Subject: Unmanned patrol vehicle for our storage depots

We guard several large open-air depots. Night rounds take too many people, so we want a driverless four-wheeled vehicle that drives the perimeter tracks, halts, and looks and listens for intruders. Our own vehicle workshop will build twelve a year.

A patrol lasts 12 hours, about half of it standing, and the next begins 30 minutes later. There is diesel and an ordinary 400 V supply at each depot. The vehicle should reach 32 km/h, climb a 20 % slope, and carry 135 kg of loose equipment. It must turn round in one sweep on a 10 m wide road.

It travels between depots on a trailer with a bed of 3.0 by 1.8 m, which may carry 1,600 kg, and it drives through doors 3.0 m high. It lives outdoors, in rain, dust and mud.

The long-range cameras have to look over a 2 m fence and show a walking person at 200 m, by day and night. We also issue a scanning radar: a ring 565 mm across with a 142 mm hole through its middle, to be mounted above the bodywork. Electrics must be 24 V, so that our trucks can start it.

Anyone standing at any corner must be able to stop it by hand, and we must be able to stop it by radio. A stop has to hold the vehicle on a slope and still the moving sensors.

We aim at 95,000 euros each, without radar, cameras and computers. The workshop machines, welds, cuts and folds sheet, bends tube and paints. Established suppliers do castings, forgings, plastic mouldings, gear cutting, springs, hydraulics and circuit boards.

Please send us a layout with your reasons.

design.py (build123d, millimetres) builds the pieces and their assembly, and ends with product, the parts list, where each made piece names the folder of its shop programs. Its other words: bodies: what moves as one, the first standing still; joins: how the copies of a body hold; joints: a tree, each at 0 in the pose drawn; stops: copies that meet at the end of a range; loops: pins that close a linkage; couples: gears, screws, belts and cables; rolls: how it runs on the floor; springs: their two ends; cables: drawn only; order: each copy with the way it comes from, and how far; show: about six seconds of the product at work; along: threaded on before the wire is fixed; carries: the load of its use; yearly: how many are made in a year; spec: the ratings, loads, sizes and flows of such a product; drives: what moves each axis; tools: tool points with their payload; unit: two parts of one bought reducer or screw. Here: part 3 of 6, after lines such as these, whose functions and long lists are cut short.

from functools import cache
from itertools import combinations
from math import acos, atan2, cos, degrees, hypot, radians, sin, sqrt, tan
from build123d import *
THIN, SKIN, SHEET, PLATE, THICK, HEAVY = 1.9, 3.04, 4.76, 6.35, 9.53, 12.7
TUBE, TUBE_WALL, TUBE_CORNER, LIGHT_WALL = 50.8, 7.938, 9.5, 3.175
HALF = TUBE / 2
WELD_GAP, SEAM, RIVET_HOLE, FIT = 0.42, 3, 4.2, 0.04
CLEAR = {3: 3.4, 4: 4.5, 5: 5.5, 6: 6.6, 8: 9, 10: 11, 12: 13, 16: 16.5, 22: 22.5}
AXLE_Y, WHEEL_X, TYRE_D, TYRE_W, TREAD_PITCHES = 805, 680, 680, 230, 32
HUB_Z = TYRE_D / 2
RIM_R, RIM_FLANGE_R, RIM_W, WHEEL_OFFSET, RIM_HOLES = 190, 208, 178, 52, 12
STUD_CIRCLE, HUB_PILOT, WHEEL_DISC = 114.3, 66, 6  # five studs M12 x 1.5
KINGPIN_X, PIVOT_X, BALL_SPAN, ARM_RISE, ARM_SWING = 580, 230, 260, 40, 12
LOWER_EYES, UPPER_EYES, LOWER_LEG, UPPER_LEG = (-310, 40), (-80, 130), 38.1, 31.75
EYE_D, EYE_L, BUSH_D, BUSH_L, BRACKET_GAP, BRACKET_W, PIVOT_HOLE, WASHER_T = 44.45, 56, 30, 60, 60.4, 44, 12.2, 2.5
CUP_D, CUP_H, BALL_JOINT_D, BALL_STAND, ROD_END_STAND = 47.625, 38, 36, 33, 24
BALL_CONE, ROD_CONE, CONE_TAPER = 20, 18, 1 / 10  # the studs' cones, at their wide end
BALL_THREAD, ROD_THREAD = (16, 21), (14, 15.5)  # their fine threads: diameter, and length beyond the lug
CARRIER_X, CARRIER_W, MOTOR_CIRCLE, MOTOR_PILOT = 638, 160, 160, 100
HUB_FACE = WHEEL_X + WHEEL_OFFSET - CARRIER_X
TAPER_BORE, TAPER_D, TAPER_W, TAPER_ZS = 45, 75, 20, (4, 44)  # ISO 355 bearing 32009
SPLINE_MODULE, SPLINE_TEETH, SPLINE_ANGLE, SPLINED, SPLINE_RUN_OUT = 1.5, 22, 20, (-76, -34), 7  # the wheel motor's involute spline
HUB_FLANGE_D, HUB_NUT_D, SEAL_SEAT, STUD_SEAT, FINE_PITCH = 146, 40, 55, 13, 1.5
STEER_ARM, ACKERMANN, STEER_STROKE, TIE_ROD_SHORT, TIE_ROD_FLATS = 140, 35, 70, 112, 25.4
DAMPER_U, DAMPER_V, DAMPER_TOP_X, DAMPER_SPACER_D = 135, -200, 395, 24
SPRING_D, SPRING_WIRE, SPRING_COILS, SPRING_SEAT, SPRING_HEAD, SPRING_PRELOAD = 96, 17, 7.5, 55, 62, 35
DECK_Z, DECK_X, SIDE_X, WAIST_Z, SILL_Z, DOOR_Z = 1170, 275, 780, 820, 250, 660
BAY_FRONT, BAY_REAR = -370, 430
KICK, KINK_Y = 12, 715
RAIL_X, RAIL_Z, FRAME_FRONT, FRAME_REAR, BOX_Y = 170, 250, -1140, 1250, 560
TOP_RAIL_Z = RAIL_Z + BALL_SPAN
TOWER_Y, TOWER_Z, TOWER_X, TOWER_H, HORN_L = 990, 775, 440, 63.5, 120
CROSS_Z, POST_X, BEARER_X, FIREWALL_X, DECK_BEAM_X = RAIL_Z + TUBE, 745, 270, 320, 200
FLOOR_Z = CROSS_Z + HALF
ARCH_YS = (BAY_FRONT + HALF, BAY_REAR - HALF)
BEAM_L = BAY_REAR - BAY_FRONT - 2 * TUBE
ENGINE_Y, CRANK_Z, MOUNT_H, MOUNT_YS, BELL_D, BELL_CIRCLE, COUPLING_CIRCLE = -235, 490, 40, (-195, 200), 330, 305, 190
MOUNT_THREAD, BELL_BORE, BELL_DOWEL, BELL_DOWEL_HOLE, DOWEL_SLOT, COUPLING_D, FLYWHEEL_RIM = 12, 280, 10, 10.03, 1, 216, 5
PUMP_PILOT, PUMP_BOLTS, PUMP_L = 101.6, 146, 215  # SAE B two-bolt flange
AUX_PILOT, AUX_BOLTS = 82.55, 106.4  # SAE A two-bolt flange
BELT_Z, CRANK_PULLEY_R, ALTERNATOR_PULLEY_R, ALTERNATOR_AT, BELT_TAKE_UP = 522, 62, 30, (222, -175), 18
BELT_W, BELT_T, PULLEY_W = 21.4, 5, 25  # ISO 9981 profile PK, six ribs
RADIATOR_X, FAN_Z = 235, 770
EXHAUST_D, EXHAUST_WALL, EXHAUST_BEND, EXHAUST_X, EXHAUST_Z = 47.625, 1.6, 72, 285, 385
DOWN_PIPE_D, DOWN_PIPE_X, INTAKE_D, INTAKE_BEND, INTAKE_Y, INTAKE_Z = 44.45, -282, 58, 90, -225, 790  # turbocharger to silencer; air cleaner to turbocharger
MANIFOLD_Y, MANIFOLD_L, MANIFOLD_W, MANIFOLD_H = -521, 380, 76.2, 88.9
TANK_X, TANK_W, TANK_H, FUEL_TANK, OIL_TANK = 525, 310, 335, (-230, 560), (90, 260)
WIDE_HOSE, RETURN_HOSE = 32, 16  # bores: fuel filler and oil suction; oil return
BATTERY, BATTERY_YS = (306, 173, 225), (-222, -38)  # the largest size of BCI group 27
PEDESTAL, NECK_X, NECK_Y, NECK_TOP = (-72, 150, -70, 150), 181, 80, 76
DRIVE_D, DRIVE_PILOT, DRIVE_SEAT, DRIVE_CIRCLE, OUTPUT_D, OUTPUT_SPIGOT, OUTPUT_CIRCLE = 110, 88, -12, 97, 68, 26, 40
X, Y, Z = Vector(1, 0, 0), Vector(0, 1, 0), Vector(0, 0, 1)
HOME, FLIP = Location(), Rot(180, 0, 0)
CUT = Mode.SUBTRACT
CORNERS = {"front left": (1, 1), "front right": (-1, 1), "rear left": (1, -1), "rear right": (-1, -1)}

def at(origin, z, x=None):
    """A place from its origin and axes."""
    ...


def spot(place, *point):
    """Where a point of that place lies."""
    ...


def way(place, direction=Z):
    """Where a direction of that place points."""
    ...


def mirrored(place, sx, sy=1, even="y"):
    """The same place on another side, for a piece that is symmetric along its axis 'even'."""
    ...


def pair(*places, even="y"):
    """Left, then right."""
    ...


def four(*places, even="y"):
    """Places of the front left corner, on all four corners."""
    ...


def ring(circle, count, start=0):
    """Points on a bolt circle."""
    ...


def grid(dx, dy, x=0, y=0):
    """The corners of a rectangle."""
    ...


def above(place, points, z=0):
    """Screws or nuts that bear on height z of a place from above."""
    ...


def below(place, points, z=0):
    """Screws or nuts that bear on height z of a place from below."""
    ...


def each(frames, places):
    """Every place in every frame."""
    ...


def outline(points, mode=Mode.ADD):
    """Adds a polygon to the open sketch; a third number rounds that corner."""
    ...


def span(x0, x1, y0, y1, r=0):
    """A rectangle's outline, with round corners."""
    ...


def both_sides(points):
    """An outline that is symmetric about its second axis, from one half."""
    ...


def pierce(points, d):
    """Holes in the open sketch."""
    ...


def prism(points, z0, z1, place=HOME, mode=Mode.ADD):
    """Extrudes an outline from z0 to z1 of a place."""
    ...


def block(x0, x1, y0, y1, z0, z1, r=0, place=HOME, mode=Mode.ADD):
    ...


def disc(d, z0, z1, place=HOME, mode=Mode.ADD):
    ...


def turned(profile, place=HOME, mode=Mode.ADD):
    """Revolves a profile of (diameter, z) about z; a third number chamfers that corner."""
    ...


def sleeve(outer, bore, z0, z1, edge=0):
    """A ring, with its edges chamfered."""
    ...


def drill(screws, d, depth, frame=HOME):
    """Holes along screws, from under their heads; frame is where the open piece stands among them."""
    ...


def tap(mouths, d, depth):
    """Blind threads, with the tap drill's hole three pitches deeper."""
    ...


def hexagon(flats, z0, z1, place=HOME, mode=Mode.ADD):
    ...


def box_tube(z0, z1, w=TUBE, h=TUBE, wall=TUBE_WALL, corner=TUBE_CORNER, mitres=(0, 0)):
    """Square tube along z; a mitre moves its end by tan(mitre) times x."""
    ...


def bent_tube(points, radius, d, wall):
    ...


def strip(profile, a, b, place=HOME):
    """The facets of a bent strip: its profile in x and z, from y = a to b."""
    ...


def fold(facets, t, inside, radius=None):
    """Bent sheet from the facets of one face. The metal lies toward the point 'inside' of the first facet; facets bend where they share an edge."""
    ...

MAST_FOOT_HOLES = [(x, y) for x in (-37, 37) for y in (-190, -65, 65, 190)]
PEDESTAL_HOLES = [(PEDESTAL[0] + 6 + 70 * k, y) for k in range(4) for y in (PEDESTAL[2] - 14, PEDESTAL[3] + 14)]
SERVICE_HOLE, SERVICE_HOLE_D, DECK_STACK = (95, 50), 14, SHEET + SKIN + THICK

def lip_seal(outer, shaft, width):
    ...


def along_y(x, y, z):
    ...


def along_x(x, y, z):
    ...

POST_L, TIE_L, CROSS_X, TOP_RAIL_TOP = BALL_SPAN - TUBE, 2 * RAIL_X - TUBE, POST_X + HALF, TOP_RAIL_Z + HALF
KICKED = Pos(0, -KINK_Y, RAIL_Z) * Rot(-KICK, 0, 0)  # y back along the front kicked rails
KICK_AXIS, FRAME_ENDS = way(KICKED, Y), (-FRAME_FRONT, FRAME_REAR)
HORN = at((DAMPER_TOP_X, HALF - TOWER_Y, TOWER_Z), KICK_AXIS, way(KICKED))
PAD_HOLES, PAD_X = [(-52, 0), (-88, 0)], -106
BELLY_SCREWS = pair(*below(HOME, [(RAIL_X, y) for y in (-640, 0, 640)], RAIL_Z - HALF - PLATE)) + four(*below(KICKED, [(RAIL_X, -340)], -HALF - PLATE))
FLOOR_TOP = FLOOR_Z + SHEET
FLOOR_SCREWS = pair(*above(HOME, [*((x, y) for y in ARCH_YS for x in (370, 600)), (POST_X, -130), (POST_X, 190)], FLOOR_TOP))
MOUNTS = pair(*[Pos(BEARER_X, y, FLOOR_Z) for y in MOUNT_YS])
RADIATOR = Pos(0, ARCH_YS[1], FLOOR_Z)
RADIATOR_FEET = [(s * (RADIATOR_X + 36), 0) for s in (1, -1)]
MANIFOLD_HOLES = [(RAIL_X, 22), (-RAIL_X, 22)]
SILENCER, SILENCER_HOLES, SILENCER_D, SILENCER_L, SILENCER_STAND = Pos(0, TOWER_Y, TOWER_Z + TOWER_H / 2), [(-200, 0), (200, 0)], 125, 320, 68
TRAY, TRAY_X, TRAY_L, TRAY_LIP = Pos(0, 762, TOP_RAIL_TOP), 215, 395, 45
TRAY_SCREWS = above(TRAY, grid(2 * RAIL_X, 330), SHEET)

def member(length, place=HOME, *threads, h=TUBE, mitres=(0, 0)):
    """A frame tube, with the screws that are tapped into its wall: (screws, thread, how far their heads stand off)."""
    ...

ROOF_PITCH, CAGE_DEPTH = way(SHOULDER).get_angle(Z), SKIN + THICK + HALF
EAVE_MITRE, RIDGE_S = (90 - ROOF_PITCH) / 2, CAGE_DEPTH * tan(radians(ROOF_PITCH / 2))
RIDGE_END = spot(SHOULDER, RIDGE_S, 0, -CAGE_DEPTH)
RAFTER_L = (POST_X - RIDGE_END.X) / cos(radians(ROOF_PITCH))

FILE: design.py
def make_rafter():
    with BuildPart() as rafter:
        box_tube(0, RAFTER_L, mitres=(-ROOF_PITCH / 2, EAVE_MITRE))
    return rafter.part


def make_ridge():
    with BuildPart() as ridge:
        box_tube(0, 2 * RIDGE_END.X, mitres=(-ROOF_PITCH / 2, ROOF_PITCH / 2))
    return ridge.part


def make_cage_beam():
    return member(BEAM_L)


def make_mast_plate():
    with BuildPart() as plate:
        with BuildSketch():
            outline(span(-52, 52, -208, 208, 6))
            pierce(MAST_FOOT_HOLES, 8)
        extrude(amount=THICK)
    return plate.part


def make_turret_plate():
    with BuildPart() as plate:
        with BuildSketch():
            outline(span(-DECK_BEAM_X - 10, DECK_BEAM_X + 10, PEDESTAL[2] - 35, PEDESTAL[3] + 35, 6))
            pierce(PEDESTAL_HOLES, 8)
            pierce([SERVICE_HOLE], SERVICE_HOLE_D)
            pierce([(0, 0)], DRIVE_D + 10)
        extrude(amount=THICK)
    return plate.part


def make_door_rest():
    with BuildPart() as rest:
        block(-140, 140, -14, 14, 0, THICK, 4)
    return rest.part


def make_belly_plate():
    tip, kink = (spot(KICKED, 0, y, -HALF) for y in (-410, HALF * tan(radians(KICK / 2))))
    with BuildPart() as plate:
        fold(strip(both_sides([(-p.Y, p.Z) for p in (tip, kink)]), -RAIL_X - 20, RAIL_X + 20, Rot(0, 0, 90)), PLATE, (0, 0, 0), 7)
        drill(BELLY_SCREWS, CLEAR[8], PLATE)
        drill([Pos(SUMP_PLUG[0], ENGINE_Y + SUMP_PLUG[1], RAIL_Z - HALF)], 90, PLATE)
    return plate.part


def make_payload_tray():
    """Loaded from above with the rear cover off; it has holes to bolt a payload down, and slots for straps."""
    with BuildPart() as tray:
        fold(strip(both_sides([(TRAY_X, TRAY_LIP), (TRAY_X, 0)]), -TRAY_L / 2, TRAY_L / 2), SHEET, (0, 0, 20))
        drill(TRAY_SCREWS, CLEAR[8], SHEET, TRAY)
        drill(above(HOME, [(x, y) for x in (-100, 0, 100) for y in (-150, -50, 50, 150)], SHEET), 8, SHEET)
        for y in (-130, 0, 130):
            block(y - 20, y + 20, TRAY_LIP - 20, TRAY_LIP - 10, -TRAY_X, TRAY_X, 4, along_x(0, 0, 0), CUT)
    return tray.part



ARM_L, ARM_SLOPE = hypot(KINGPIN_X - PIVOT_X, ARM_RISE), degrees(atan2(ARM_RISE, KINGPIN_X - PIVOT_X))
CUPS = [Pos(KINGPIN_X, -AXLE_Y, z - ARM_RISE) * Rot(0, ARM_SLOPE, 0) * turn for z, turn in ((RAIL_Z, HOME), (TOP_RAIL_Z, FLIP))]
LOWER_PIVOT = spot(KICKED, PIVOT_X, (KICKED.inverse() * CUPS[0]).position.Y, 0)
LOWER = at(LOWER_PIVOT, (CUPS[0].position - LOWER_PIVOT).cross(KICK_AXIS), CUPS[0].position - LOWER_PIVOT)  # x out along the arm, y along its pivots
UPPER = Pos(PIVOT_X, -AXLE_Y, TOP_RAIL_Z) * Rot(0, ARM_SLOPE, 0)
PIN_H = PIVOT_X - RAIL_X - HALF
EYES = [arm * at((0, v, 0), Y, X) for arm, vs in ((LOWER, LOWER_EYES), (UPPER, UPPER_EYES)) for v in vs]
BALL_STUDS = [at(CUPS[0].position, Z, X), at(CUPS[1].position, -Z, X)]
DAMPER_FOOT = LOWER * Pos(DAMPER_U, DAMPER_V, LOWER_LEG / 2)
DAMPER_HEAD = at(spot(HORN, -HALF, 0, (DAMPER_FOOT.position - HORN.position).dot(KICK_AXIS)), -way(KICKED), X)
DAMPER_EYES = [spot(p, 0, 0, PIN_H) for p in (DAMPER_FOOT, DAMPER_HEAD)]
DAMPER_L = (DAMPER_EYES[1] - DAMPER_EYES[0]).length
DAMPER = at(DAMPER_EYES[0], DAMPER_EYES[1] - DAMPER_EYES[0], KICK_AXIS.cross(DAMPER_EYES[1] - DAMPER_EYES[0]))
DAMPER_TRAVEL = [(DAMPER_EYES[1] - spot(LOWER * Rot(0, a, 0), DAMPER_U, DAMPER_V, LOWER_LEG / 2 + PIN_H)).length - DAMPER_L for a in (-ARM_SWING, ARM_SWING)]
SPRING_L = round(DAMPER_L - SPRING_SEAT - SPRING_HEAD)
BRACKETS = [*(at(eye.position - X * PIN_H, X, X.cross(way(eye))) for eye in EYES), DAMPER_HEAD, DAMPER_FOOT]
PIVOT_BOLTS = [at(spot(p, 0, 0, PIN_H) + axis * (BRACKET_GAP / 2 + SHEET), axis, X) for p, axis in zip(BRACKETS, [*map(way, EYES), KICK_AXIS, KICK_AXIS])]
HUB = along_x(CARRIER_X, -AXLE_Y, HUB_Z)  # y up
HUBS = four(HUB, even="x")
LUG_Z = BALL_SPAN / 2 - BALL_STAND - HEAVY / 2
LUGS = [Pos(KINGPIN_X, -AXLE_Y, HUB_Z + s * LUG_Z) for s in (-1, 1)]
OUTER_BALL = spot(LUGS[1], -ACKERMANN, STEER_ARM, -HEAVY / 2 - ROD_END_STAND)
INNER_BALL = OUTER_BALL + Vector(PIVOT_X - KINGPIN_X, 0, ARM_RISE)
TIE_ROD = at((OUTER_BALL + INNER_BALL) / 2, OUTER_BALL - INNER_BALL, Y.cross(OUTER_BALL - INNER_BALL))
TIE_ROD_L = round(ARM_L - TIE_ROD_SHORT)
ROD_ENDS = [at(OUTER_BALL, way(UPPER), -way(UPPER, X)), at(INNER_BALL, -way(UPPER), way(UPPER, X))]
ROD_STUDS = [at(OUTER_BALL, Z, X), at(INNER_BALL, -Z, X)]
RACK = Pos(0, INNER_BALL.Y, INNER_BALL.Z - ROD_END_STAND - HEAVY / 2)
RACK_PLATE, RACK_HOLES = at((0, -BOX_Y - TUBE, RACK.position.Z), -Y, X), grid(160, 92)
RACK_BACK = RACK_PLATE.position.Y - HEAVY - RACK.position.Y
TOE_LUGS = pair(Pos(INNER_BALL.X, -INNER_BALL.Y, RACK.position.Z))
STUD_HOLES, MOTOR_HOLES = ring(STUD_CIRCLE, 5, 90), ring(MOTOR_CIRCLE, 4, 45)
MOTOR_FACE, MOTOR_END_Z, HUB_FLANGE, HUB_SEAT, HUB_SEAT_Z = -HEAVY, -195, 14, TAPER_BORE + 0.025, TAPER_ZS[0] + 5


def make_pivot_bracket():
    y, r = BRACKET_GAP / 2 + SHEET, BRACKET_W / 2
    with BuildPart() as bracket:
        fold(strip([(-y, PIN_H + 18), (-y, 0), (y, 0), (y, PIN_H + 18)], -r, r, Rot(0, 0, 90)), SHEET, (0, 0, 20), 5)
        prism([(-r, -1), (r, -1), (r, PIN_H + 18, 16), (-r, PIN_H + 18, 16)], -y, y, Rot(90, 0, 0), Mode.INTERSECT)
        drill([at((0, y, PIN_H), Y)], PIVOT_HOLE, 2 * y)
    return bracket.part


def make_arm_eye():
    with BuildPart() as eye:
        sleeve(EYE_D, BUSH_D, -EYE_L / 2, EYE_L / 2, 0.8)
    return eye.part


def make_arm_cup():
    with BuildPart() as cup:
        sleeve(CUP_D, BALL_JOINT_D, -CUP_H / 2, CUP_H / 2, 0.8)
    return cup.part

def leg_places(arm, cup, eyes, size):
    """In an arm's plane: the main leg runs from one eye to the cup, the brace from the other eye to the main leg's side."""
    starts = [spot(arm, EYE_D / 2 - 5, v, 0) for v in eyes]
    main = (cup.position - starts[0]).normalized()
    meet = cup.position - main * (2.6 * size)
    return [at(p, d, way(arm).cross(d)) for p, d in ((starts[0], main), (starts[1], meet - starts[1]))]


WISHBONES = [(LOWER, CUPS[0], LOWER_EYES, LOWER_LEG), (UPPER, CUPS[1], UPPER_EYES, UPPER_LEG)]
LOWER_LEGS, UPPER_LEGS = (leg_places(*wishbone) for wishbone in WISHBONES)


def leg(level, k, wall):
    """Coped to its eye; the main leg is coped to the cup too."""
    arm, cup, eyes, size = WISHBONES[level]
    places = leg_places(*WISHBONES[level])
    local = places[k].inverse()
    with BuildPart() as tube:
        box_tube(-size, 1.4 * ARM_L, size, size, wall, wall + 1)
        split(bisect_by=Plane(local * arm * at((sqrt((EYE_D / 2) ** 2 - (size / 2 - 1.5) ** 2), 0, 0), X)))
        disc(EYE_D, -2 * size, 2 * size, local * arm * at((0, eyes[k], 0), Y), CUT)
        if k:
            split(bisect_by=Plane(local * places[0] * at((size / 2, 0, 0), X)))
        else:
            axis = way(local * cup)
            back = (axis * axis.Z - Z).normalized()
            split(bisect_by=Plane(spot(local * cup) + back * sqrt((CUP_D / 2) ** 2 - (size / 2 - 3) ** 2), z_dir=back))
            disc(CUP_D, -size, size, local * cup, CUT)
    return tube.part


def make_lower_leg():
    return leg(0, 0, PLATE)


def make_mirrored_lower_leg():
    """For the front right and the rear left: the cup stands askew to the kicked arm."""
    with BuildPart() as tube:
        add(mirror(make_lower_leg(), Plane.XZ, mode=Mode.PRIVATE))
    return tube.part


LEG_STRAP = LOWER_LEGS[0] * at((0, -LOWER_LEG / 2, 185), -Y, Z)


def make_leg_strap():
    """Doubles the lower leg's underside below the coil-over."""
    with BuildPart() as strap:
        prism(both_sides([(85, -11), (115, -4), (115, 4), (85, 11)]), 0, THICK)
    return strap.part


def make_lower_brace():
    return leg(0, 1, SHEET)


def make_upper_leg():
    return leg(1, 0, LIGHT_WALL)


def make_upper_brace():
    return leg(1, 1, LIGHT_WALL)


def make_bush_shell():
    with BuildPart() as shell:
        turned([(20, -EYE_L / 2), (BUSH_D + 0.08, -EYE_L / 2), (BUSH_D + 0.08, EYE_L / 2), (20, EYE_L / 2), (20, 10), (24, 8), (24, -8), (20, -10)])
    return shell.part


def make_bush_core():
    with BuildPart() as core:
        turned([(12.1, -BUSH_L / 2), (19.95, -BUSH_L / 2), (19.95, -10), (23.95, -8), (23.95, 8), (19.95, 10), (19.95, BUSH_L / 2), (12.1, BUSH_L / 2)])
    return core.part


def make_ball_socket():
    with BuildPart() as socket:
        turned([(0, -CUP_H / 2 - 4), (44, -CUP_H / 2 - 4), (44, -CUP_H / 2), (BALL_JOINT_D + 0.08, -CUP_H / 2), (BALL_JOINT_D + 0.08, 14), (34, 14), (25, 6), (0, 6)])
        Sphere(14.04, mode=CUT)
    return socket.part


def ball_stud(ball, neck, stand, cone, d, out):
    """The neck swells toward the cone, which ends inside the lug so that the nut draws it home; a key in the tip holds the stud meanwhile."""
    seat, tip = HEAVY - 1, stand + HEAVY + out
    with BuildPart() as stud:
        Sphere(ball / 2)
        turned([(0, 0), (neck, 0), (neck, 0.55 * stand), (cone, stand), (cone - CONE_TAPER * seat, stand + seat), (d, stand + seat), (d, tip, 1), (0, tip)])
        hexagon(6, tip - 6, tip, mode=CUT)
    return stud.part


def cone_seat(mouth, cone):
    """Cuts a ball stud's seat through a lug, from the ball's side."""
    turned([(0, 0), (cone, 0), (cone - CONE_TAPER * HEAVY, -HEAVY), (0, -HEAVY)], mouth, CUT)


def make_ball_stud():
    return ball_stud(28, 17, BALL_STAND, BALL_CONE, *BALL_THREAD)


@cache
def make_rod_end():
    with BuildPart() as end:
        turned([(0, -14.5), (37, -14.5, 7), (37, 7, 2), (29, 7), (23.6, 4.5), (0, 4.5)])
        disc(16, 16, 84, at((0, 0, 0), X))
        Sphere(13.04, mode=CUT)
    return end.part


def make_rod_stud():
    return ball_stud(26, 16, ROD_END_STAND, ROD_CONE, *ROD_THREAD)


def make_rod_end_nut():
    with BuildPart() as nut:
        disc(29, 0, 2.5)
        hexagon(21, 2.5, 14)
        disc(ROD_THREAD[0], 0, 14, mode=CUT)
    return nut.part


def make_tie_rod():
    """Hexagon bar, tapped right-hand at its outer end and left-hand at its inner one: turning it sets the toe."""
    with BuildPart() as rod:
        hexagon(TIE_ROD_FLATS, -TIE_ROD_L / 2, TIE_ROD_L / 2)
        tap([Pos(0, 0, TIE_ROD_L / 2), Pos(0, 0, -TIE_ROD_L / 2) * FLIP], 16, 34)
    return rod.part


def make_carrier_web():
    y = LUG_Z - HEAVY / 2
    with BuildPart() as web:
        with BuildSketch(Plane.XY.offset(-HEAVY)):
            outline(span(-CARRIER_W / 2, CARRIER_W / 2, -y, y, 20))
            pierce([(0, 0)], MOTOR_PILOT)
            pierce(MOTOR_HOLES, CLEAR[12])
        extrude(amount=HEAVY)
    return web.part


LUG_TOP, LUG_BOTTOM = Pos(0, 0, HEAVY / 2), Pos(0, 0, -HEAVY / 2) * FLIP


def seated_lug(points, seats, side=1):
    """seats: (mouth, cone); side -1 mirrors the outline."""
    with BuildPart() as lug:
        prism([(x, side * y, *r) for x, y, *r in points][::side], -HEAVY / 2, HEAVY / 2)
        for mouth, cone in seats:
            cone_seat(mouth, cone)
    return lug.part


LUG_ROOT = [(-21, -20, 19), (CARRIER_X - KINGPIN_X, -50, 3), (CARRIER_X - KINGPIN_X, 50, 3)]


def make_lower_lug():
    return seated_lug([*LUG_ROOT, (-21, 20, 19)], [(LUG_BOTTOM, BALL_CONE)])


def steering_seats(side):
    return [(LUG_TOP, BALL_CONE), (Pos(-ACKERMANN, side * STEER_ARM) * LUG_BOTTOM, ROD_CONE)]


def steering_lug(side):
    arm = [(15, 70, 30), (16 - ACKERMANN, STEER_ARM + 22, 14), (-24 - ACKERMANN, STEER_ARM + 18, 14)]
    return seated_lug(LUG_ROOT + arm, steering_seats(side), side)


def make_steering_lug():
    return steering_lug(1)


def make_mirrored_steering_lug():
    return steering_lug(-1)


def toe_lug(side):
    back, x = BOX_Y + TUBE + INNER_BALL.Y, RAIL_X - INNER_BALL.X
    return seated_lug([(x - 19, back), (x + 19, back), (34, 22, 14), (-26, 22, 14)], [(LUG_TOP, ROD_CONE)], side)


def make_toe_lug():
    return toe_lug(1)


def make_mirrored_toe_lug():
    return toe_lug(-1)


def make_hub_housing():
    (inner, outer), seat = TAPER_ZS, TAPER_D - 0.05
    with BuildPart() as housing:
        turned([(seat, -6, 1), (MOTOR_PILOT - FIT, -6, 1), (MOTOR_PILOT - FIT, 0), (184, 0, 1), (184, 18, 2), (100, 18), (96, 74, 2), (seat, 74, 1), (seat, outer), (67, outer), (67, inner + TAPER_W), (seat, inner + TAPER_W)])
        drill(above(HOME, MOTOR_HOLES, 18), 12, 18)
    return housing.part


def make_taper_cup():
    with BuildPart() as cup:
        turned([(TAPER_D, 0, 0.5), (TAPER_D, 16), (71, 16), (63, 0)])
    return cup.part


def make_taper_cone():
    with BuildPart() as cone:
        turned([(TAPER_BORE, 0), (58, 0), (63.4, 1), (70.9, 16), (60, TAPER_W), (TAPER_BORE, TAPER_W, 0.5)])
    return cone.part


def make_hub_seal():
    return lip_seal(TAPER_D, SEAL_SEAT, 8)


SPLINE_TIP, SPLINE_ROOT = (SPLINE_MODULE * (SPLINE_TEETH + k) for k in (2, -2.5))
HUB_THREAD = (-10, TAPER_ZS[0] + 2.5)


def spline_gaps(z0, z1, play, mode):
    """The gaps of the involute spline: cut from the shaft, or, less the play, added as the teeth of the motor's bore."""
    pitch_r, involute = SPLINE_MODULE * SPLINE_TEETH / 2, lambda a: tan(a) - a
    base_r = pitch_r * cos(radians(SPLINE_ANGLE))
    radii = (SPLINE_ROOT / 2 + 6 * play, base_r, pitch_r, SPLINE_TIP / 2 + 0.5)
    halves = [radians(90 / SPLINE_TEETH) - play / pitch_r + involute(acos(min(1, base_r / r))) - involute(radians(SPLINE_ANGLE)) for r in radii]
    left, right = ([(r * cos(a), s * r * sin(a)) for r, a in zip(radii, halves)] for s in (1, -1))
    with BuildSketch(mode=Mode.PRIVATE) as gap:
        with BuildLine():
            ThreePointArc(*left[1:])
            Line(left[3], right[3])
            ThreePointArc(*right[1:])
            Polyline(right[1], right[0], left[0], left[1])
        make_face()
    with BuildSketch(Plane.XY.offset(z0)) as gaps:
        with PolarLocations(0, SPLINE_TEETH, 180 / SPLINE_TEETH):
            add(gap.sketch)
    extrude(gaps.sketch, z1 - z0, dir=Z, mode=mode)


def hub_shaft_blank():
    """As turned and drilled, with a neck for the hob to run out."""
    (end, neck), shoulder, back, relief = SPLINED, TAPER_ZS[1] + TAPER_W, HUB_FACE - HUB_FLANGE, HUB_THREAD[0]
    with BuildPart() as shaft:
        turned([(0, end), (SPLINE_TIP, end, 1), (SPLINE_TIP, neck), (SPLINE_ROOT - 0.25, neck + SPLINE_RUN_OUT), (SPLINE_ROOT - 0.25, relief - 4), (HUB_NUT_D - 2, relief), (HUB_NUT_D, relief + 1), (HUB_NUT_D, HUB_SEAT_Z),
                (HUB_SEAT, HUB_SEAT_Z, 0.5), (HUB_SEAT, shoulder), (SEAL_SEAT, shoulder, 0.8), (SEAL_SEAT, back),
                (HUB_FLANGE_D, back, 1), (HUB_FLANGE_D, HUB_FACE, 1), (HUB_PILOT, HUB_FACE), (HUB_PILOT, HUB_FACE + 24, 1.5), (50, HUB_FACE + 24, 1), (50, HUB_FACE + 10), (0, HUB_FACE + 10)])
        drill(above(HOME, STUD_HOLES, HUB_FACE), STUD_SEAT, HUB_FLANGE)
    return shaft.part


def make_hub_shaft():
    with BuildPart() as shaft:
        add(hub_shaft_blank())
        spline_gaps(SPLINED[0], SPLINED[1] + SPLINE_RUN_OUT, 0, CUT)
    return shaft.part


def make_hub_nut():
    with BuildPart() as nut:
        sleeve(58, HUB_NUT_D, 0, 9)
        with PolarLocations(29, 4):
            Box(5, 6, 20, mode=CUT)
    return nut.part


def make_wheel_stud():
    with BuildPart() as stud:
        turned([(0, -HUB_FLANGE - 4), (18, -HUB_FLANGE - 4), (18, -HUB_FLANGE), (STUD_SEAT, -HUB_FLANGE), (STUD_SEAT, -1), (12, -1), (12, 26), (0, 26)])
    return stud.part


def make_wheel_nut():
    with BuildPart() as nut:
        hexagon(19, 0, 22)
        turned([(0, 22), (18, 22), (14, 28), (0, 30)])
        disc(12, 0, 23, mode=CUT)
    return nut.part


# Oil into port A turns the shaft anticlockwise, seen from the wheel: forward on the left, backward on the right.
MOTOR_PORTS = {"A": (0, -24, 14), "B": (0, 24, 14), "brake": (-24, 16, 0), "speed": (-38, 0, 0), "drain": (-24, -16, 0)}  # across, up, proud of the end cover


def make_wheel_motor():
    """Piston motor behind a plate brake, on a four-bolt flange."""
    with BuildPart() as motor:
        block(-72, 72, -72, 72, MOTOR_FACE - 14, MOTOR_FACE, 15)
        turned([(0, MOTOR_FACE), (MOTOR_PILOT - FIT, MOTOR_FACE), (MOTOR_PILOT - FIT, MOTOR_FACE + 5), (0, MOTOR_FACE + 5)])
        turned([(0, MOTOR_FACE), (122, MOTOR_FACE), (122, -78, 4), (96, -78), (96, -128), (90, -128), (90, -160), (96, -160), (96, MOTOR_END_Z, 4), (0, MOTOR_END_Z)])
        turned([(0, 0), (62, 0), (62, -22), (80, -22), (80, -70), (60, -70), (60, -150), (0, -150)], mode=CUT)
        drill(above(HOME, MOTOR_HOLES, MOTOR_FACE), CLEAR[12], 14)
        for x, y, proud in (MOTOR_PORTS["A"], MOTOR_PORTS["B"]):
            hexagon(24, MOTOR_END_Z - proud, MOTOR_END_Z, Pos(x, y))
    return motor.part


def make_motor_rotor():
    bore, floor = SPLINE_TIP + 0.5, SPLINED[0] - 4
    with BuildPart() as rotor:
        turned([(bore, -14), (61.9, -14), (61.9, -22.05), (79.9, -22.05), (79.9, -69.95), (59.9, -69.95), (59.9, -149), (0, -149), (0, floor), (bore, floor)])
        spline_gaps(floor, SPLINED[1], FIT, Mode.ADD)
    return rotor.part


def make_rim():
    """15 x 7 steel wheel; z = 0 is its mounting face."""
    out, inn = RIM_W / 2 - WHEEL_OFFSET, -RIM_W / 2 - WHEEL_OFFSET
    bed = [(RIM_FLANGE_R, out + 12), (RIM_FLANGE_R, out), (RIM_R, out), (RIM_R, out - 26), (172, out - 34), (172, -62), (RIM_R - 3, -80), (RIM_R, inn + 26), (RIM_R, inn), (RIM_FLANGE_R, inn), (RIM_FLANGE_R, inn - 12),
           (RIM_FLANGE_R - 4, inn - 12), (RIM_FLANGE_R - 5, inn - 4), (RIM_R - 4, inn - 4), (RIM_R - 7, -82), (168, -64)]
    dish = [(168, -24), (160, -6), (146, 6), (104, 18), (78, 0), (HUB_PILOT / 2 + 0.1, 0), (HUB_PILOT / 2 + 0.1, WHEEL_DISC), (76, WHEEL_DISC), (103, 24), (148, 12), (164, -2), (168, out - 31), (RIM_R - 4, out - 23),
            (RIM_R - 4, out + 4), (RIM_FLANGE_R - 5, out + 4), (RIM_FLANGE_R - 4, out + 12)]
    with BuildPart() as rim:
        turned([(2 * r, z) for r, z in bed + dish])
        drill(above(HOME, STUD_HOLES, WHEEL_DISC), 13, WHEEL_DISC)
        drill(above(HOME, ring(252, RIM_HOLES, 15), 30), 36, 40)
        disc(11, 0, 34, Pos(177, 0, out - 27) * Rot(0, -22, 0))
    return rim.part


def make_tyre():
    """Mud tread: shoulder lugs, staggered from side to side, and two rows of slanted blocks."""
    r, w, bead, step = TYRE_D / 2, TYRE_W / 2, RIM_W / 2, 360 / TREAD_PITCHES
    outside = [(bead, RIM_R), (bead, RIM_FLANGE_R + 1), (w + 2, 245, 75), (w - 6, r - 9, 42), (45, r, 250)]
    inside = [(bead - 18, RIM_R), (w - 10, 250, 60), (w - 20, r - 24, 40)]
    with BuildPart() as tyre:
        with BuildSketch(Plane((0, 0, 0), x_dir=Z, z_dir=-Y)):
            outline(both_sides(outside))
            outline(both_sides(inside), CUT)
        revolve(axis=Axis.Z)
        for z in (-52, 0, 52):
            turned([(TYRE_D - 22, z - 4), (TYRE_D + 2, z - 5), (TYRE_D + 2, z + 5), (TYRE_D - 22, z + 4)], mode=CUT)
        with BuildPart(mode=Mode.PRIVATE) as grooves:
            for s in (1, -1):
                radial = Rot(0, 0, s * step / 4) * at((0, 0, 0), X, Z)
                prism([(s * u, s * v) for u, v in ((0, -24), (52, 2), (w + 2, -11), (w + 2, 11), (52, 18), (0, -10))], r - 10, r + 2, radial)
                prism([(s * (w - 30), -10), (s * (w + 2), -11), (s * (w + 2), 11), (s * (w - 30), 10)], r - 22, r + 2, radial)
                prism([(s * (w - 16), -9), (s * (w + 2), -11), (s * (w + 2), 11), (s * (w - 16), 9)], r - 44, r - 20, radial)
        with PolarLocations(0, TREAD_PITCHES):
            add(grooves.part, mode=CUT)
    return tyre.part


def damper_eye(z):
    """Holds a sealed spherical bearing."""
    disc(42, -10, 10, at((0, 0, z), Y))
    disc(DAMPER_SPACER_D + 2, -BRACKET_GAP, BRACKET_GAP, at((0, 0, z), Y), CUT)
    with Locations((0, 0, z)):
        Sphere(15.04, mode=CUT)


def make_damper_ball():
    """The bearing's inner ring and two spacers on one sleeve, which spans the bracket and which the pivot bolt clamps."""
    with BuildPart() as ball:
        Sphere(15)
        disc(DAMPER_SPACER_D, -BUSH_L / 2, BUSH_L / 2)
        disc(12.1, -BUSH_L / 2, BUSH_L / 2, mode=CUT)
    return ball.part


DAMPER_TOP, GLAND_L, ROD_SHOULDER, SPRING_PILOT = 235, 15, SPRING_SEAT + SPRING_L - 8, SPRING_D - 2 * SPRING_WIRE - 1


def make_damper_body():
    with BuildPart() as body:
        turned([(0, 17), (20, 17), (24, 32), (50, 40), (50, SPRING_SEAT - 10), (SPRING_D + 4, SPRING_SEAT - 8), (SPRING_D + 4, SPRING_SEAT), (SPRING_PILOT, SPRING_SEAT), (SPRING_PILOT, SPRING_SEAT + 8), (50, SPRING_SEAT + 8),
                (50, DAMPER_TOP), (16.05, DAMPER_TOP), (16.05, DAMPER_TOP - GLAND_L), (40, DAMPER_TOP - GLAND_L), (40, 120), (0, 120)])
        damper_eye(0)
    return body.part


def make_damper_rod():
    """With its piston and bump rubber."""
    piston, bump = DAMPER_TOP - GLAND_L - DAMPER_TRAVEL[1], DAMPER_TOP - DAMPER_TRAVEL[0]
    with BuildPart() as rod:
        turned([(0, piston - 20), (39.95, piston - 20), (39.95, piston), (16, piston), (16, bump), (36, bump), (48, ROD_SHOULDER), (16, ROD_SHOULDER), (16, ROD_SHOULDER + 22), (0, ROD_SHOULDER + 22)])
    return rod.part


def make_damper_head():
    seat = SPRING_SEAT + SPRING_L
    with BuildPart() as head:
        turned([(16, ROD_SHOULDER), (SPRING_PILOT, ROD_SHOULDER), (SPRING_PILOT, seat), (SPRING_D + 4, seat), (SPRING_D + 4, seat + 8), (24, seat + 20), (20, DAMPER_L - 17), (0, DAMPER_L - 17), (0, ROD_SHOULDER + 25), (16, ROD_SHOULDER + 25)])
        damper_eye(DAMPER_L)
    return head.part


def make_spring():
    with BuildPart() as spring:
        sleeve(SPRING_D, SPRING_D - 2 * SPRING_WIRE, 0, SPRING_L)
    return spring.part


def make_rack_plate():
    with BuildPart() as plate:
        with BuildSketch():
            outline(span(-RAIL_X, RAIL_X, -62, 62, 6))
            pierce(RACK_HOLES, 10)
        extrude(amount=HEAVY)
    return plate.part


def make_steering_barrel():
    """Double-ended cylinder on a foot, with its proportional valve and position sensor on top."""
    axis, room = at((0, 0, 0), X), STEER_STROKE + 12
    with BuildPart() as barrel:
        disc(63.5, -100, 100, axis)
        block(-96, 96, RACK_BACK - 14, RACK_BACK, -60, 60)
        block(-45, 45, -24, 24, 26, 82, 3)
        disc(40, -68, 68, at((0, 0, 60), X))
        disc(50, -room, room, axis, CUT)
        disc(25.05, -100, 100, axis, CUT)
        drill(above(RACK_PLATE, RACK_HOLES, HEAVY + 14), CLEAR[10], 14, RACK)
    return barrel.part


def make_steering_rod():
    axis, x = at((0, 0, 0), X), INNER_BALL.X
    with BuildPart() as rod:
        disc(25, 20 - x, x - 20, axis)
        disc(49.95, -12, 12, axis)
        for side in pair(HOME):
            block(x - 24, x + 19, -22, 22, -HEAVY / 2, HEAVY / 2, 10, side)
            cone_seat(side * Pos(x, 0) * LUG_TOP, ROD_CONE)
    return rod.part


# ---------------------------------------------------------------- Power pack

ENGINE = Pos(0, ENGINE_Y, CRANK_Z)
AXIAL = along_y(0, 0, 0)  # z along the crankshaft, y down
CRANK, PUMP_PLATE = ENGINE * AXIAL, ENGINE * at((0, 0, 0), -Y, X)
PUMP, AUX_PUMP = PUMP_PLATE * Pos(0, 0, HEAVY), PUMP_PLATE * Pos(0, 0, HEAVY + PUMP_L)  # z forward, y up
BELL_HOLES, COUPLING_HOLES, FLYWHEEL_Z = ring(BELL_CIRCLE, 8, 22.5), ring(COUPLING_CIRCLE, 6), 45
PUMP_HOLES, AUX_HOLES = ([(-d / 2, 0), (d / 2, 0)] for d in (PUMP_BOLTS, AUX_BOLTS))
FOOT_Z, FOOT_T, BLOCK_X, MOUNT_STUD = FLOOR_Z + MOUNT_H - CRANK_Z, 12, 125, 28
BELL_DOWELS, SUMP_PLUG = ring(BELL_CIRCLE, 2), (0, 400)
ALTERNATOR = CRANK * Pos(*ALTERNATOR_AT, BELT_Z)
ALTERNATOR_SEATS = [at((BLOCK_X, 440, -ALTERNATOR_AT[1] + z), X, Z) for z in (-85, 85)]
FAN = at((0, ARCH_YS[1] - 25, FAN_Z), -Y, X)
FIREWALL = {s: at((s * (FIREWALL_X + SHEET), 0, 0), X * s, Y * s) for s in (1, -1)}  # bay side, y up
AIR_CLEANER, AIR_CLEANER_HOLES = FIREWALL[-1] * Pos(-30, INTAKE_Z), [(-165, 0), (165, 0)]
FUSE_BOX, FUSE_HOLES, MASTER_SWITCH = FIREWALL[-1] * Pos(225, 680), [(-55, 0), (55, 0)], FIREWALL[-1] * Pos(70, 640)
HOSE_HOLE, SUPPLY_HOLES, SUPPLY_HOLE_D = (-INTAKE_Y, INTAKE_Z, INTAKE_D + 6), above(FIREWALL[-1], [(225, 580), (165, 612), (260, 580)]), 20
TANKS = {"fuel": (Pos(TANK_X, FUEL_TANK[0], FLOOR_TOP), FUEL_TANK[1], 1), "oil": (Pos(-TANK_X, OIL_TANK[0], FLOOR_TOP), OIL_TANK[1], -1)}
NIPPLES = {"suction": ("oil", at((TANK_W / 2, 38, 75), X), WIDE_HOSE), "filler": ("fuel", Pos(0, 55, TANK_H), WIDE_HOSE), "return": ("oil", at((TANK_W / 2, 110, 110), X), RETURN_HOSE)}  # the return ends under the oil
NIPPLE_L, DRAIN_YS, DRAIN_Z, DRAIN_SEAT, BOSS_H = 34, {"fuel": 250, "oil": 155}, 30, 29, 12
FILTERS, FILTER_HOLES = [FIREWALL[1] * Pos(y, 815) for y in (-160, 30)], [(-46, 0), (46, 0)]  # fuel, engine oil
ENGINE_HOSE_HOLES = above(FIREWALL[1], [(y, 700) for y in (-238, -48, 108, -275)])
SERVICE_PANEL, SERVICE_OPENING = FIREWALL[1] * Pos(265, 762), (220, 140)
SERVICE_SCREWS = grid(SERVICE_OPENING[0] + 24, SERVICE_OPENING[1] - 20)
TANK_NECK_YS = {"fuel": 440, "oil": 130}
TANK_FOOT, NECK_THREAD, BATTERY_ROD_L = 22, 36, 260
TANK_FEET = [Pos(s * TANK_X, y, FLOOR_TOP) * Rot(0, 0, a) * Pos(TANK_W / 2 + TANK_FOOT, 0) for s, ys in ((1, (-170, 250)), (-1, (175, 315))) for y in ys for a in (0, 180)]
BATTERIES = [Pos(-TANK_X, y, FLOOR_TOP) * Rot(0, 0, a) for y, a in zip(BATTERY_YS, (0, 180))]  # the second is turned round, so that its minus faces the first one's plus
BATTERY_RODS = [(s * (BATTERY[0] / 2 + 4.2), 0) for s in (1, -1)]
TANK_BOLTS, ROD_FEET = each(TANK_FEET, [Pos(0, 0, THICK)]), each(BATTERIES, above(HOME, BATTERY_RODS))
TANK_NIPPLES = {name: TANKS[tank][0] * place for name, (tank, place, _) in NIPPLES.items()}
DRAINS = {tank: at((side * TANK_W / 2, DRAIN_YS[tank], DRAIN_Z), X * side) for tank, (_, _, side) in TANKS.items()}


def make_engine():
    """Four-cylinder turbo diesel; y runs from the flywheel housing to the pulley."""
    with BuildPart() as engine:
        turned([(0, 0), (BELL_D, 0), (BELL_D, 85, 18), (0, 85)], AXIAL)
        block(-BLOCK_X, BLOCK_X, 80, 500, -90, 320, 4)
        block(-105, 105, 120, 470, -195, -90, 25)
        block(-70, 70, 105, 480, 320, 385, 25)
        disc(34, 0, 290, at((20, 420, 372), (4, 0, 1)))  # oil filler with dipstick, led to the left door
        disc(46, 270, 290, at((20, 420, 372), (4, 0, 1)))
        hexagon(22, -205, -195, Pos(*SUMP_PLUG))
        disc(58, 120, 370, AXIAL * Pos(BLOCK_X + 24, -292))  # inlet manifold
        block(BLOCK_X, BLOCK_X + 62, 190, 340, 90, 215, 10)  # injection pump
        disc(78, BLOCK_X, BLOCK_X + 30, at((0, 240, -5), X))  # take-off for the remote oil filter
        disc(60, 130, 460, AXIAL * Pos(-BLOCK_X - 22, -275))  # exhaust manifold
        turned([(0, 250), (50, 250), (50, 285), (125, 290), (125, 335), (60, 340), (60, 365), (115, 370), (115, 410), (46, 415), (46, 440), (0, 440)], AXIAL * Pos(-215, -240))  # turbocharger
        disc(86, 80, 270, AXIAL * Pos(-160, -45))  # starter
        disc(38, 490, 535, AXIAL * Pos(-40, -290))  # thermostat
        for y in MOUNT_YS:
            block(-BEARER_X - 26, BEARER_X + 26, y - ENGINE_Y - 30, y - ENGINE_Y + 30, FOOT_Z, FOOT_Z + FOOT_T, 12)
            prism(both_sides([(BEARER_X - 34, FOOT_Z + FOOT_T), (BLOCK_X - 2, FOOT_Z + 70)]), ENGINE_Y - y - 8, ENGINE_Y - y + 8, Rot(90, 0, 0))
        disc(BELL_BORE, 0, 78, AXIAL, CUT)
        disc(50.1, 70, 510, AXIAL, CUT)
        drill(below(AXIAL, BELL_DOWELS), BELL_DOWEL, 12)
        drill(above(HOME, [(p.position.X, p.position.Y - ENGINE_Y) for p in MOUNTS], FOOT_Z + FOOT_T), CLEAR[MOUNT_THREAD], FOOT_T)
        drill(below(AXIAL, BELL_HOLES), 10, 24)
        drill(ALTERNATOR_SEATS, 10, 24)
    return engine.part


def pulley(r):
    face, groove = PULLEY_W / 2, BELT_W / 2 + 0.2
    return [(2 * r + 12, -face), (2 * r + 12, -groove), (2 * r, -groove), (2 * r, groove), (2 * r + 12, groove), (2 * r + 12, face)]


def make_crankshaft():
    with BuildPart() as crank:
        turned([(0, FLYWHEEL_Z), (COUPLING_D, FLYWHEEL_Z), (COUPLING_D, FLYWHEEL_Z - FLYWHEEL_RIM, 0.5), (270, FLYWHEEL_Z - FLYWHEEL_RIM), (270, 75), (70, 75), (70, 77.9), (50, 77.9), (50, 500.1), (70, 500.1), (70, BELT_Z - PULLEY_W / 2),
                *((d, BELT_Z + z) for d, z in pulley(CRANK_PULLEY_R)), (0, BELT_Z + PULLEY_W / 2)])
        drill(below(HOME, COUPLING_HOLES, FLYWHEEL_Z), 8, 20)
    return crank.part


def splined(d, z0, z1, mode=Mode.ADD):
    """SAE spline, 13 teeth."""
    prism([p for k in range(13) for p in (ring(d, 13)[k], ring(d - 3.5, 13, 180 / 13)[k])], z0, z1, mode=mode)


def make_coupling():
    """Its rim pilots in the flywheel's recess."""
    with BuildPart() as coupling:
        turned([(0, 0), (COUPLING_D - 0.05, 0, 0.5), (COUPLING_D - 0.05, 10), (110, 14), (56, 18), (56, 40), (0, 40)])
        splined(22.3, 0, 40, CUT)
        drill(above(HOME, COUPLING_HOLES, 14), CLEAR[8], 14)
        drill(above(HOME, COUPLING_HOLES, 14), 20, 4)
    return coupling.part


def pump_plate_blank(dowel_hole):
    """As cut and drilled."""
    with BuildPart() as plate:
        with BuildSketch():
            Circle(BELL_D / 2)
            pierce([(0, 0)], PUMP_PILOT)
            pierce(BELL_HOLES, CLEAR[10])
            pierce(PUMP_HOLES, 12)
            pierce(BELL_DOWELS, dowel_hole)
        extrude(amount=HEAVY)
    return plate.part


def make_pump_plate():
    """Two dowels centre it on the flywheel housing: one in a hole, the other in a slot that points at the first."""
    with BuildPart() as plate:
        add(pump_plate_blank(BELL_DOWEL_HOLE))
        with BuildSketch():
            with Locations(BELL_DOWELS[1]):
                SlotCenterToCenter(DOWEL_SLOT, BELL_DOWEL_HOLE)
        extrude(amount=HEAVY, mode=CUT)
    return plate.part


PUMP_PORT_Z, SUCTION_ELBOW = 170, (-205, -20, 105)


def make_drive_pump():
    """Swashplate pump, with its control on top, the charge pump and brake valve behind, and a through drive."""
    with BuildPart() as pump:
        disc(PUMP_PILOT - FIT, -9, 0)
        prism([(-94, -16, 10), (0, -75, 60), (94, -16, 10), (94, 16, 10), (0, 75, 60), (-94, 16, 10)], 0, 16)
        disc(112, 16, 75)
        block(-78, 78, -80, 80, 75, 140, 25)
        block(-100, 100, -72, 72, 140, PUMP_L, 12)
        block(-45, 45, 78, 128, 60, 150, 4)
        disc(38, -95, 95, at((0, 105, 105), X))
        disc(44, -24, -SUCTION_ELBOW[0] - 70, at(SUCTION_ELBOW, X))  # suction elbow, with a spur for the steering pump
        disc(44, -34, 0, Pos(*SUCTION_ELBOW))
        for s in (1, -1):
            hexagon(36, 100, 118, at((0, 0, PUMP_PORT_Z), X * s))
        turned([(0, -9), (30.1, -9), (30.1, 40), (90, 40), (90, 135), (30.1, 135), (30.1, PUMP_L - 7), (AUX_PILOT + 0.05, PUMP_L - 7), (AUX_PILOT + 0.05, PUMP_L), (0, PUMP_L)], mode=CUT)
        drill(above(HOME, PUMP_HOLES, 16), CLEAR[12], 16)
        drill(above(HOME, AUX_HOLES, PUMP_L), 10, 22)
    return pump.part


def make_pump_shaft():
    with BuildPart() as shaft:
        turned([(0, -14), (30, -14), (30, 40.05), (89.9, 40.05), (89.9, 134.95), (30, 134.95), (30, PUMP_L - 9), (0, PUMP_L - 9)])
        splined(22.2, -48, -14)
        splined(16, PUMP_L - 36, PUMP_L, CUT)
    return shaft.part


def make_steering_pump():
    with BuildPart() as pump:
        disc(AUX_PILOT, -6, 0)
        prism([(-68, -12, 8), (0, -56, 42), (68, -12, 8), (68, 12, 8), (0, 56, 42), (-68, 12, 8)], 0, 12)
        block(-38, 38, -50, 50, 12, 90, 18)
        turned([(0, -6), (18.1, -6), (18.1, 25), (40, 25), (40, 60), (0, 60)], mode=CUT)
        drill(above(HOME, AUX_HOLES, 12), CLEAR[10], 12)
    return pump.part


def make_steering_pump_shaft():
    with BuildPart() as shaft:
        turned([(0, -8), (18, -8), (18, 25.05), (39.9, 25.05), (39.9, 59.95), (0, 59.95)])
        splined(15.9, -32, -8)
    return shaft.part


def make_engine_mount():
    """The rubber lies inside a steel bell, which hooks under the foot's rim and stops the engine in every direction."""
    d = MOUNT_THREAD
    with BuildPart() as mount:
        turned([(0, -20), (d, -20), (d, 0), (44, 0), (44, 10), (72, 10), (72, MOUNT_H - 10), (56, MOUNT_H), (d, MOUNT_H), (d, MOUNT_H + MOUNT_STUD), (0, MOUNT_H + MOUNT_STUD)])
    return mount.part


def make_alternator():
    """Its foot slides on two slots to tension the belt."""
    x = BLOCK_X - ALTERNATOR_AT[0]
    with BuildPart() as alternator:
        turned([(0, -160), (110, -160), (136, -140), (136, -35), (60, -14), (0, -14)])
        block(x, x + 14, -102 - BELT_TAKE_UP, 102 + BELT_TAKE_UP, -102, -62)
        block(x, -50, -30, 30, -102, -62)
        turned([(0, 0), (17.1, 0), (17.1, -45), (90, -45), (90, -120), (0, -120)], mode=CUT)
        with BuildSketch(*[Plane(ALTERNATOR.inverse() * ENGINE * p) for p in ALTERNATOR_SEATS]):
            SlotCenterToCenter(2 * BELT_TAKE_UP, CLEAR[10])
        extrude(amount=14, mode=CUT)
    return alternator.part


def make_alternator_rotor():
    with BuildPart() as rotor:
        turned([(0, -119.95), (89.9, -119.95), (89.9, -45.05), (17, -45.05), (17, -PULLEY_W / 2), *pulley(ALTERNATOR_PULLEY_R), (0, PULLEY_W / 2)])
    return rotor.part


def make_belt():
    centre = Vector(*ALTERNATOR_AT)
    lean = degrees(acos((CRANK_PULLEY_R - ALTERNATOR_PULLEY_R) / centre.length))
    normals = [centre.normalized().rotate(Axis.Z, s * lean) for s in (1, -1)]
    with BuildPart() as belt:
        for extra, mode in ((BELT_T, Mode.ADD), (0, CUT)):
            a, b = CRANK_PULLEY_R + extra, ALTERNATOR_PULLEY_R + extra
            with BuildSketch():
                Circle(a)
                with Locations(centre):
                    Circle(b)
                Polygon(normals[0] * a, centre + normals[0] * b, centre + normals[1] * b, normals[1] * a, align=None)
            extrude(amount=BELT_W / 2, both=True, mode=mode)
    return belt.part


def make_radiator():
    """Radiator with the oil cooler behind it and a fan cowl in front, on two legs."""
    fan, z = RADIATOR.inverse() * FAN, FAN_Z - RADIATOR.position.Z
    with BuildPart() as radiator:
        block(-RADIATOR_X, RADIATOR_X, -25, 25, z - 215, z + 215)
        block(-200, 200, 25, 60, z - 160, z + 160)
        for s in (1, -1):
            block(s * RADIATOR_X - 14, s * RADIATOR_X + 14, -25, 25, 0, z + 215)
            block(s * (RADIATOR_X + 20) - 32, s * (RADIATOR_X + 20) + 32, -22, 22, 0, 6, 5)
            block(-RADIATOR_X - 14, RADIATOR_X + 14, -28, 28, z + s * 235 - 20, z + s * 235 + 20, 10)
        with Locations((0, 60, z)), GridLocations(24, 0, 16, 1):
            Box(12, 16, 300, mode=CUT)
        disc(30, 20, 125, along_y(150, 0, z + 240))  # filler neck, led under the rear cover
        disc(44, z + 220, z + 280, Pos(150, 110))
        turned([(390, 0), (400, 0), (400, 50), (390, 50)], fan)
        turned([(0, 0), (100, 0), (100, 14), (12, 14), (12, 40), (24, 40), (24, 44), (0, 44)], fan)
        drill(above(HOME, RADIATOR_FEET, 6), CLEAR[8], 6)
    return radiator.part


def make_fan():
    with BuildPart() as fan:
        sleeve(120, 12.05, 14.05, 39.95)
        with Locations((0, 0, 27)), PolarLocations(122, 7):
            Box(130, 56, 2.5, rotation=(22, 0, 0))
    return fan.part


def canister(d, length, stand, holes, spouts):
    """A drum along x on a foot, with a spout at each end."""
    axis = at((0, 0, stand), X)
    with BuildPart() as drum:
        turned([(0, -length / 2), (d, -length / 2, 10), (d, length / 2, 10), (0, length / 2)], axis)
        disc(spouts, -length / 2 - 25, length / 2 + 25, axis)
        block(holes[0][0] - 16, holes[1][0] + 16, -19, 19, 0, 5, 5)
        for x in (-length / 4, length / 4):
            block(x - 10, x + 10, -19, 19, 0, stand)
        drill(above(HOME, holes, 5), CLEAR[8], 5)
    return drum.part

def make_silencer():
    """Its heat shield stands off toward the payload."""
    axis = at((0, 0, SILENCER_STAND), X, Y)
    with BuildPart() as silencer:
        with BuildSketch(Plane(axis)):
            Circle(SILENCER_D / 2 + 14)
            Circle(SILENCER_D / 2 + 12.5, mode=CUT)
            outline(span(-SILENCER_D, -28, -SILENCER_D, SILENCER_D), Mode.INTERSECT)
        extrude(amount=SILENCER_L / 2, both=True)
        for x in (-SILENCER_L / 4, SILENCER_L / 4):
            disc(14, 0, SILENCER_D / 2 + 13, at((x, 0, SILENCER_STAND), -Y))
        add(canister(SILENCER_D, SILENCER_L, SILENCER_STAND, SILENCER_HOLES, 44))
    return silencer.part


TAIL_PIPE = [*(spot(SILENCER, x, 0, SILENCER_STAND) for x in (SILENCER_L / 2, EXHAUST_X)), (EXHAUST_X, FRAME_REAR - 115, TOWER_Z - 10),
             (EXHAUST_X, FRAME_REAR - 115, EXHAUST_Z), (EXHAUST_X, FRAME_REAR - 10, EXHAUST_Z)]


def make_tail_pipe():
    """From the silencer's spout to the left opening of the bumper."""
    with BuildPart() as pipe:
        bent_tube(TAIL_PIPE, EXHAUST_BEND, EXHAUST_D, EXHAUST_WALL)
    return pipe.part


def make_air_cleaner():
    return canister(150, 250, 90, AIR_CLEANER_HOLES, 50)


MAIN_PORT_D, PORT_D, PORT_DEPTH, GALLERY_Y, LIMITER_L = 24, 20, 16, -8, 50
GALLERIES = {"forward": (24, 26), "return": (128, 62)}  # x of its wheel ports, height
MAIN_PORTS = [at((s * MANIFOLD_L / 2, GALLERY_Y, z), X * s) for s, (_, z) in zip((1, -1), GALLERIES.values())]
PLUGGED_PORT = mirrored(MAIN_PORTS[1], -1)
WHEEL_PORTS = [at((sx * x, -sy * MANIFOLD_W / 2, z), Y * -sy) for sx, sy in CORNERS.values() for x, z in GALLERIES.values()]


def make_manifold():
    """All four motors lie in parallel between two galleries, so that each wheel finds its own speed in a turn."""
    core, gallery, reach = PORT_D - FINE_PITCH, MAIN_PORT_D - FINE_PITCH, MANIFOLD_L / 2 + GALLERIES["forward"][0] + 8
    with BuildPart() as manifold:
        block(-MANIFOLD_L / 2, MANIFOLD_L / 2, -MANIFOLD_W / 2, MANIFOLD_W / 2, 0, MANIFOLD_H)
        turned([(0, 0), (gallery, 0), (gallery, -reach), (0, -reach - 0.3 * gallery)], MAIN_PORTS[0], CUT)
        drill([PLUGGED_PORT], gallery, MANIFOLD_L)
        drill([*MAIN_PORTS, PLUGGED_PORT], MAIN_PORT_D, PORT_DEPTH)
        drill(WHEEL_PORTS[:4], core, MANIFOLD_W)
        drill(WHEEL_PORTS, PORT_D, PORT_DEPTH)
        drill(above(HOME, MANIFOLD_HOLES, MANIFOLD_H), CLEAR[8], MANIFOLD_H)
    return manifold.part


def make_flow_limiter():
    """Keeps a wheel that spins from taking all the oil."""
    with BuildPart() as limiter:
        hexagon(27, 0, LIMITER_L - 8)
        disc(PORT_D, -12, LIMITER_L)
        disc(PORT_D - 7, -12, LIMITER_L, mode=CUT)
    return limiter.part


def make_screw_plug(d=MAIN_PORT_D):
    with BuildPart() as plug:
        turned([(0, -12), (d, -12), (d, 0), (d + 5, 0), (d + 5, 4, 0.5), (0, 4)])
        hexagon(d / 2, -4, 4, mode=CUT)
    return plug.part


@cache
def make_hose_fitting(d):
    with BuildPart() as fitting:
        hexagon(d + 6, 0, 10)
        disc(d, -12, 18)
        disc(d - 7, -12, 18, mode=CUT)
    return fitting.part


def floor(side):
    """The floor of a side bay, folded up into the firewall."""
    x, notch = FIREWALL_X, POST_X + PAD_X - 4
    y0, y1 = BAY_FRONT + TUBE + 4, BAY_REAR - TUBE - 4
    base = [(x, BAY_FRONT + 1), (notch, BAY_FRONT + 1), (notch, y0), (CROSS_X, y0), (CROSS_X, y1), (notch, y1), (notch, BAY_REAR - 1), (x, BAY_REAR - 1)]
    with BuildPart() as sheet:
        fold([[(side * u, v, FLOOR_Z) for u, v in base], [(side * x, v, z) for v, z in span(BAY_FRONT + 1, BAY_REAR - 1, FLOOR_Z, 860)]], SHEET, (0, 0, DECK_Z))
        drill(FLOOR_SCREWS + TANK_FEET + ROD_FEET, CLEAR[8], 2 * SHEET)
        if side > 0:
            drill(each(FILTERS, above(HOME, FILTER_HOLES)), 8, SHEET)
            drill(ENGINE_HOSE_HOLES, SUPPLY_HOLE_D, SHEET)
            block(-SERVICE_OPENING[0] / 2, SERVICE_OPENING[0] / 2, -SERVICE_OPENING[1] / 2, SERVICE_OPENING[1] / 2, -SHEET, 0, 15, SERVICE_PANEL, CUT)
            drill(above(SERVICE_PANEL, SERVICE_SCREWS), 5, SHEET)
        else:
            drill([TANK_NIPPLES[name] * FLIP for name in ("suction", "return")], 60, TANK_W / 2)
            drill(above(AIR_CLEANER, AIR_CLEANER_HOLES), CLEAR[8], SHEET)
            drill(above(FUSE_BOX, FUSE_HOLES), CLEAR[5], SHEET)
            drill([MASTER_SWITCH], CLEAR[16], SHEET)
            drill(above(FIREWALL[-1], [HOSE_HOLE[:2]]), HOSE_HOLE[2], SHEET)
            drill(SUPPLY_HOLES, SUPPLY_HOLE_D, SHEET)
    return sheet.part


def make_left_floor():
    return floor(1)


def make_right_floor():
    return floor(-1)


def make_service_panel():
    """Opens onto the alternator, its belt and the injection pipes."""
    with BuildPart() as panel:
        with BuildSketch():
            RectangleRounded(SERVICE_OPENING[0] + 48, SERVICE_OPENING[1] + 24, 10)
            pierce(SERVICE_SCREWS, CLEAR[5])
        extrude(amount=THIN)
    return panel.part


@cache
def make_filter():
    """A head on a bracket, with a spin-on can under it; y is up."""
    with BuildPart() as unit:
        block(-58, 58, -14, 14, 0, 8, 4)
        block(-16, 16, -14, 14, 8, 60)
        block(-30, 30, -14, 14, 34, 76, 4)
        turned([(0, 0), (80, 0), (80, 112, 8), (0, 112)], at((0, -14, 55), -Y))
        drill(above(HOME, FILTER_HOLES, 8), CLEAR[8], 8)
    return unit.part


def tank_shell(tank):
    """The bottom and the outer side."""
    _, length, side = TANKS[tank]
    with BuildPart() as shell:
        fold(strip([(side * TANK_W / 2, TANK_H), (side * TANK_W / 2, 0), (side * (SKIN - TANK_W / 2), 0)], 0, length), SKIN, (0, 0, 50))
        drill([DRAINS[tank]], DRAIN_SEAT + 0.2, SKIN)
    return shell.part


def make_fuel_tank_shell():
    return tank_shell("fuel")


def make_oil_tank_shell():
    return tank_shell("oil")


def tank_top(tank):
    """The top and the inner side."""
    _, length, side = TANKS[tank]
    with BuildPart() as top:
        fold(strip([(-side * TANK_W / 2, 0), (-side * TANK_W / 2, TANK_H), (side * (TANK_W / 2 - SKIN), TANK_H)], 0, length), SKIN, (0, 0, 50))
        drill([Pos(0, TANK_NECK_YS[tank], TANK_H)], 44.2, SKIN)
        for on, place, hose in NIPPLES.values():
            if on == tank:
                drill([place], hose + 2.2, SKIN)
    return top.part


def make_fuel_tank_top():
    return tank_top("fuel")


def make_oil_tank_top():
    return tank_top("oil")


def tank_wall(holes):
    x = TANK_W / 2 - SKIN
    with BuildPart() as wall:
        with BuildSketch():
            outline([(-x, SKIN), (x, SKIN, 4.1), (x, TANK_H - SKIN), (-x, TANK_H - SKIN, 4.1)])
            if holes:
                pierce(holes, 60)
        extrude(amount=SKIN / 2, both=True)
    return wall.part


def make_tank_end():
    return tank_wall([])


def make_tank_baffle():
    return tank_wall(grid(170, 250, 0, TANK_H / 2))


def make_tank_neck():
    with BuildPart() as neck:
        turned([(NECK_THREAD, -SKIN), (44, -SKIN, 0.5), (44, 0), (50, 0), (50, 26, 1), (NECK_THREAD, 26)])
    return neck.part


def hose_nipple(hose):
    """With a bead that keeps the clamped hose on."""
    with BuildPart() as nipple:
        turned([(hose - 4, -SKIN), (hose + 2, -SKIN, 0.5), (hose + 2, 0), (hose + 8, 0), (hose + 8, 6, 1), (hose, 6), (hose, 24), (hose + 1.6, 27), (hose + 1.6, 29), (hose - 1, NIPPLE_L), (hose - 4, NIPPLE_L)])
    return nipple.part


def make_wide_nipple():
    """On the oil tank, the charge pump's 27 l/min and the steering pump's 12 pass it at 1.1 m/s."""
    return hose_nipple(WIDE_HOSE)


def make_tank_nipple():
    return hose_nipple(RETURN_HOSE)


def make_drain_boss():
    with BuildPart() as boss:
        turned([(MAIN_PORT_D, -SKIN), (DRAIN_SEAT, -SKIN, 0.5), (DRAIN_SEAT, 0), (33, 0), (33, BOSS_H, 1), (MAIN_PORT_D, BOSS_H)])
    return boss.part


def make_fuel_sender():
    """Draws from 10 above the floor, so that no hose can drain the tank; the spill returns through it."""
    with BuildPart() as sender:
        turned([(0, -26 - TANK_H + SKIN + 10), (22, -26 - TANK_H + SKIN + 10), (22, -16), (NECK_THREAD, -16), (NECK_THREAD, 0), (56, 0), (56, 6), (0, 6)])
        hexagon(46, 6, 34)
    return sender.part
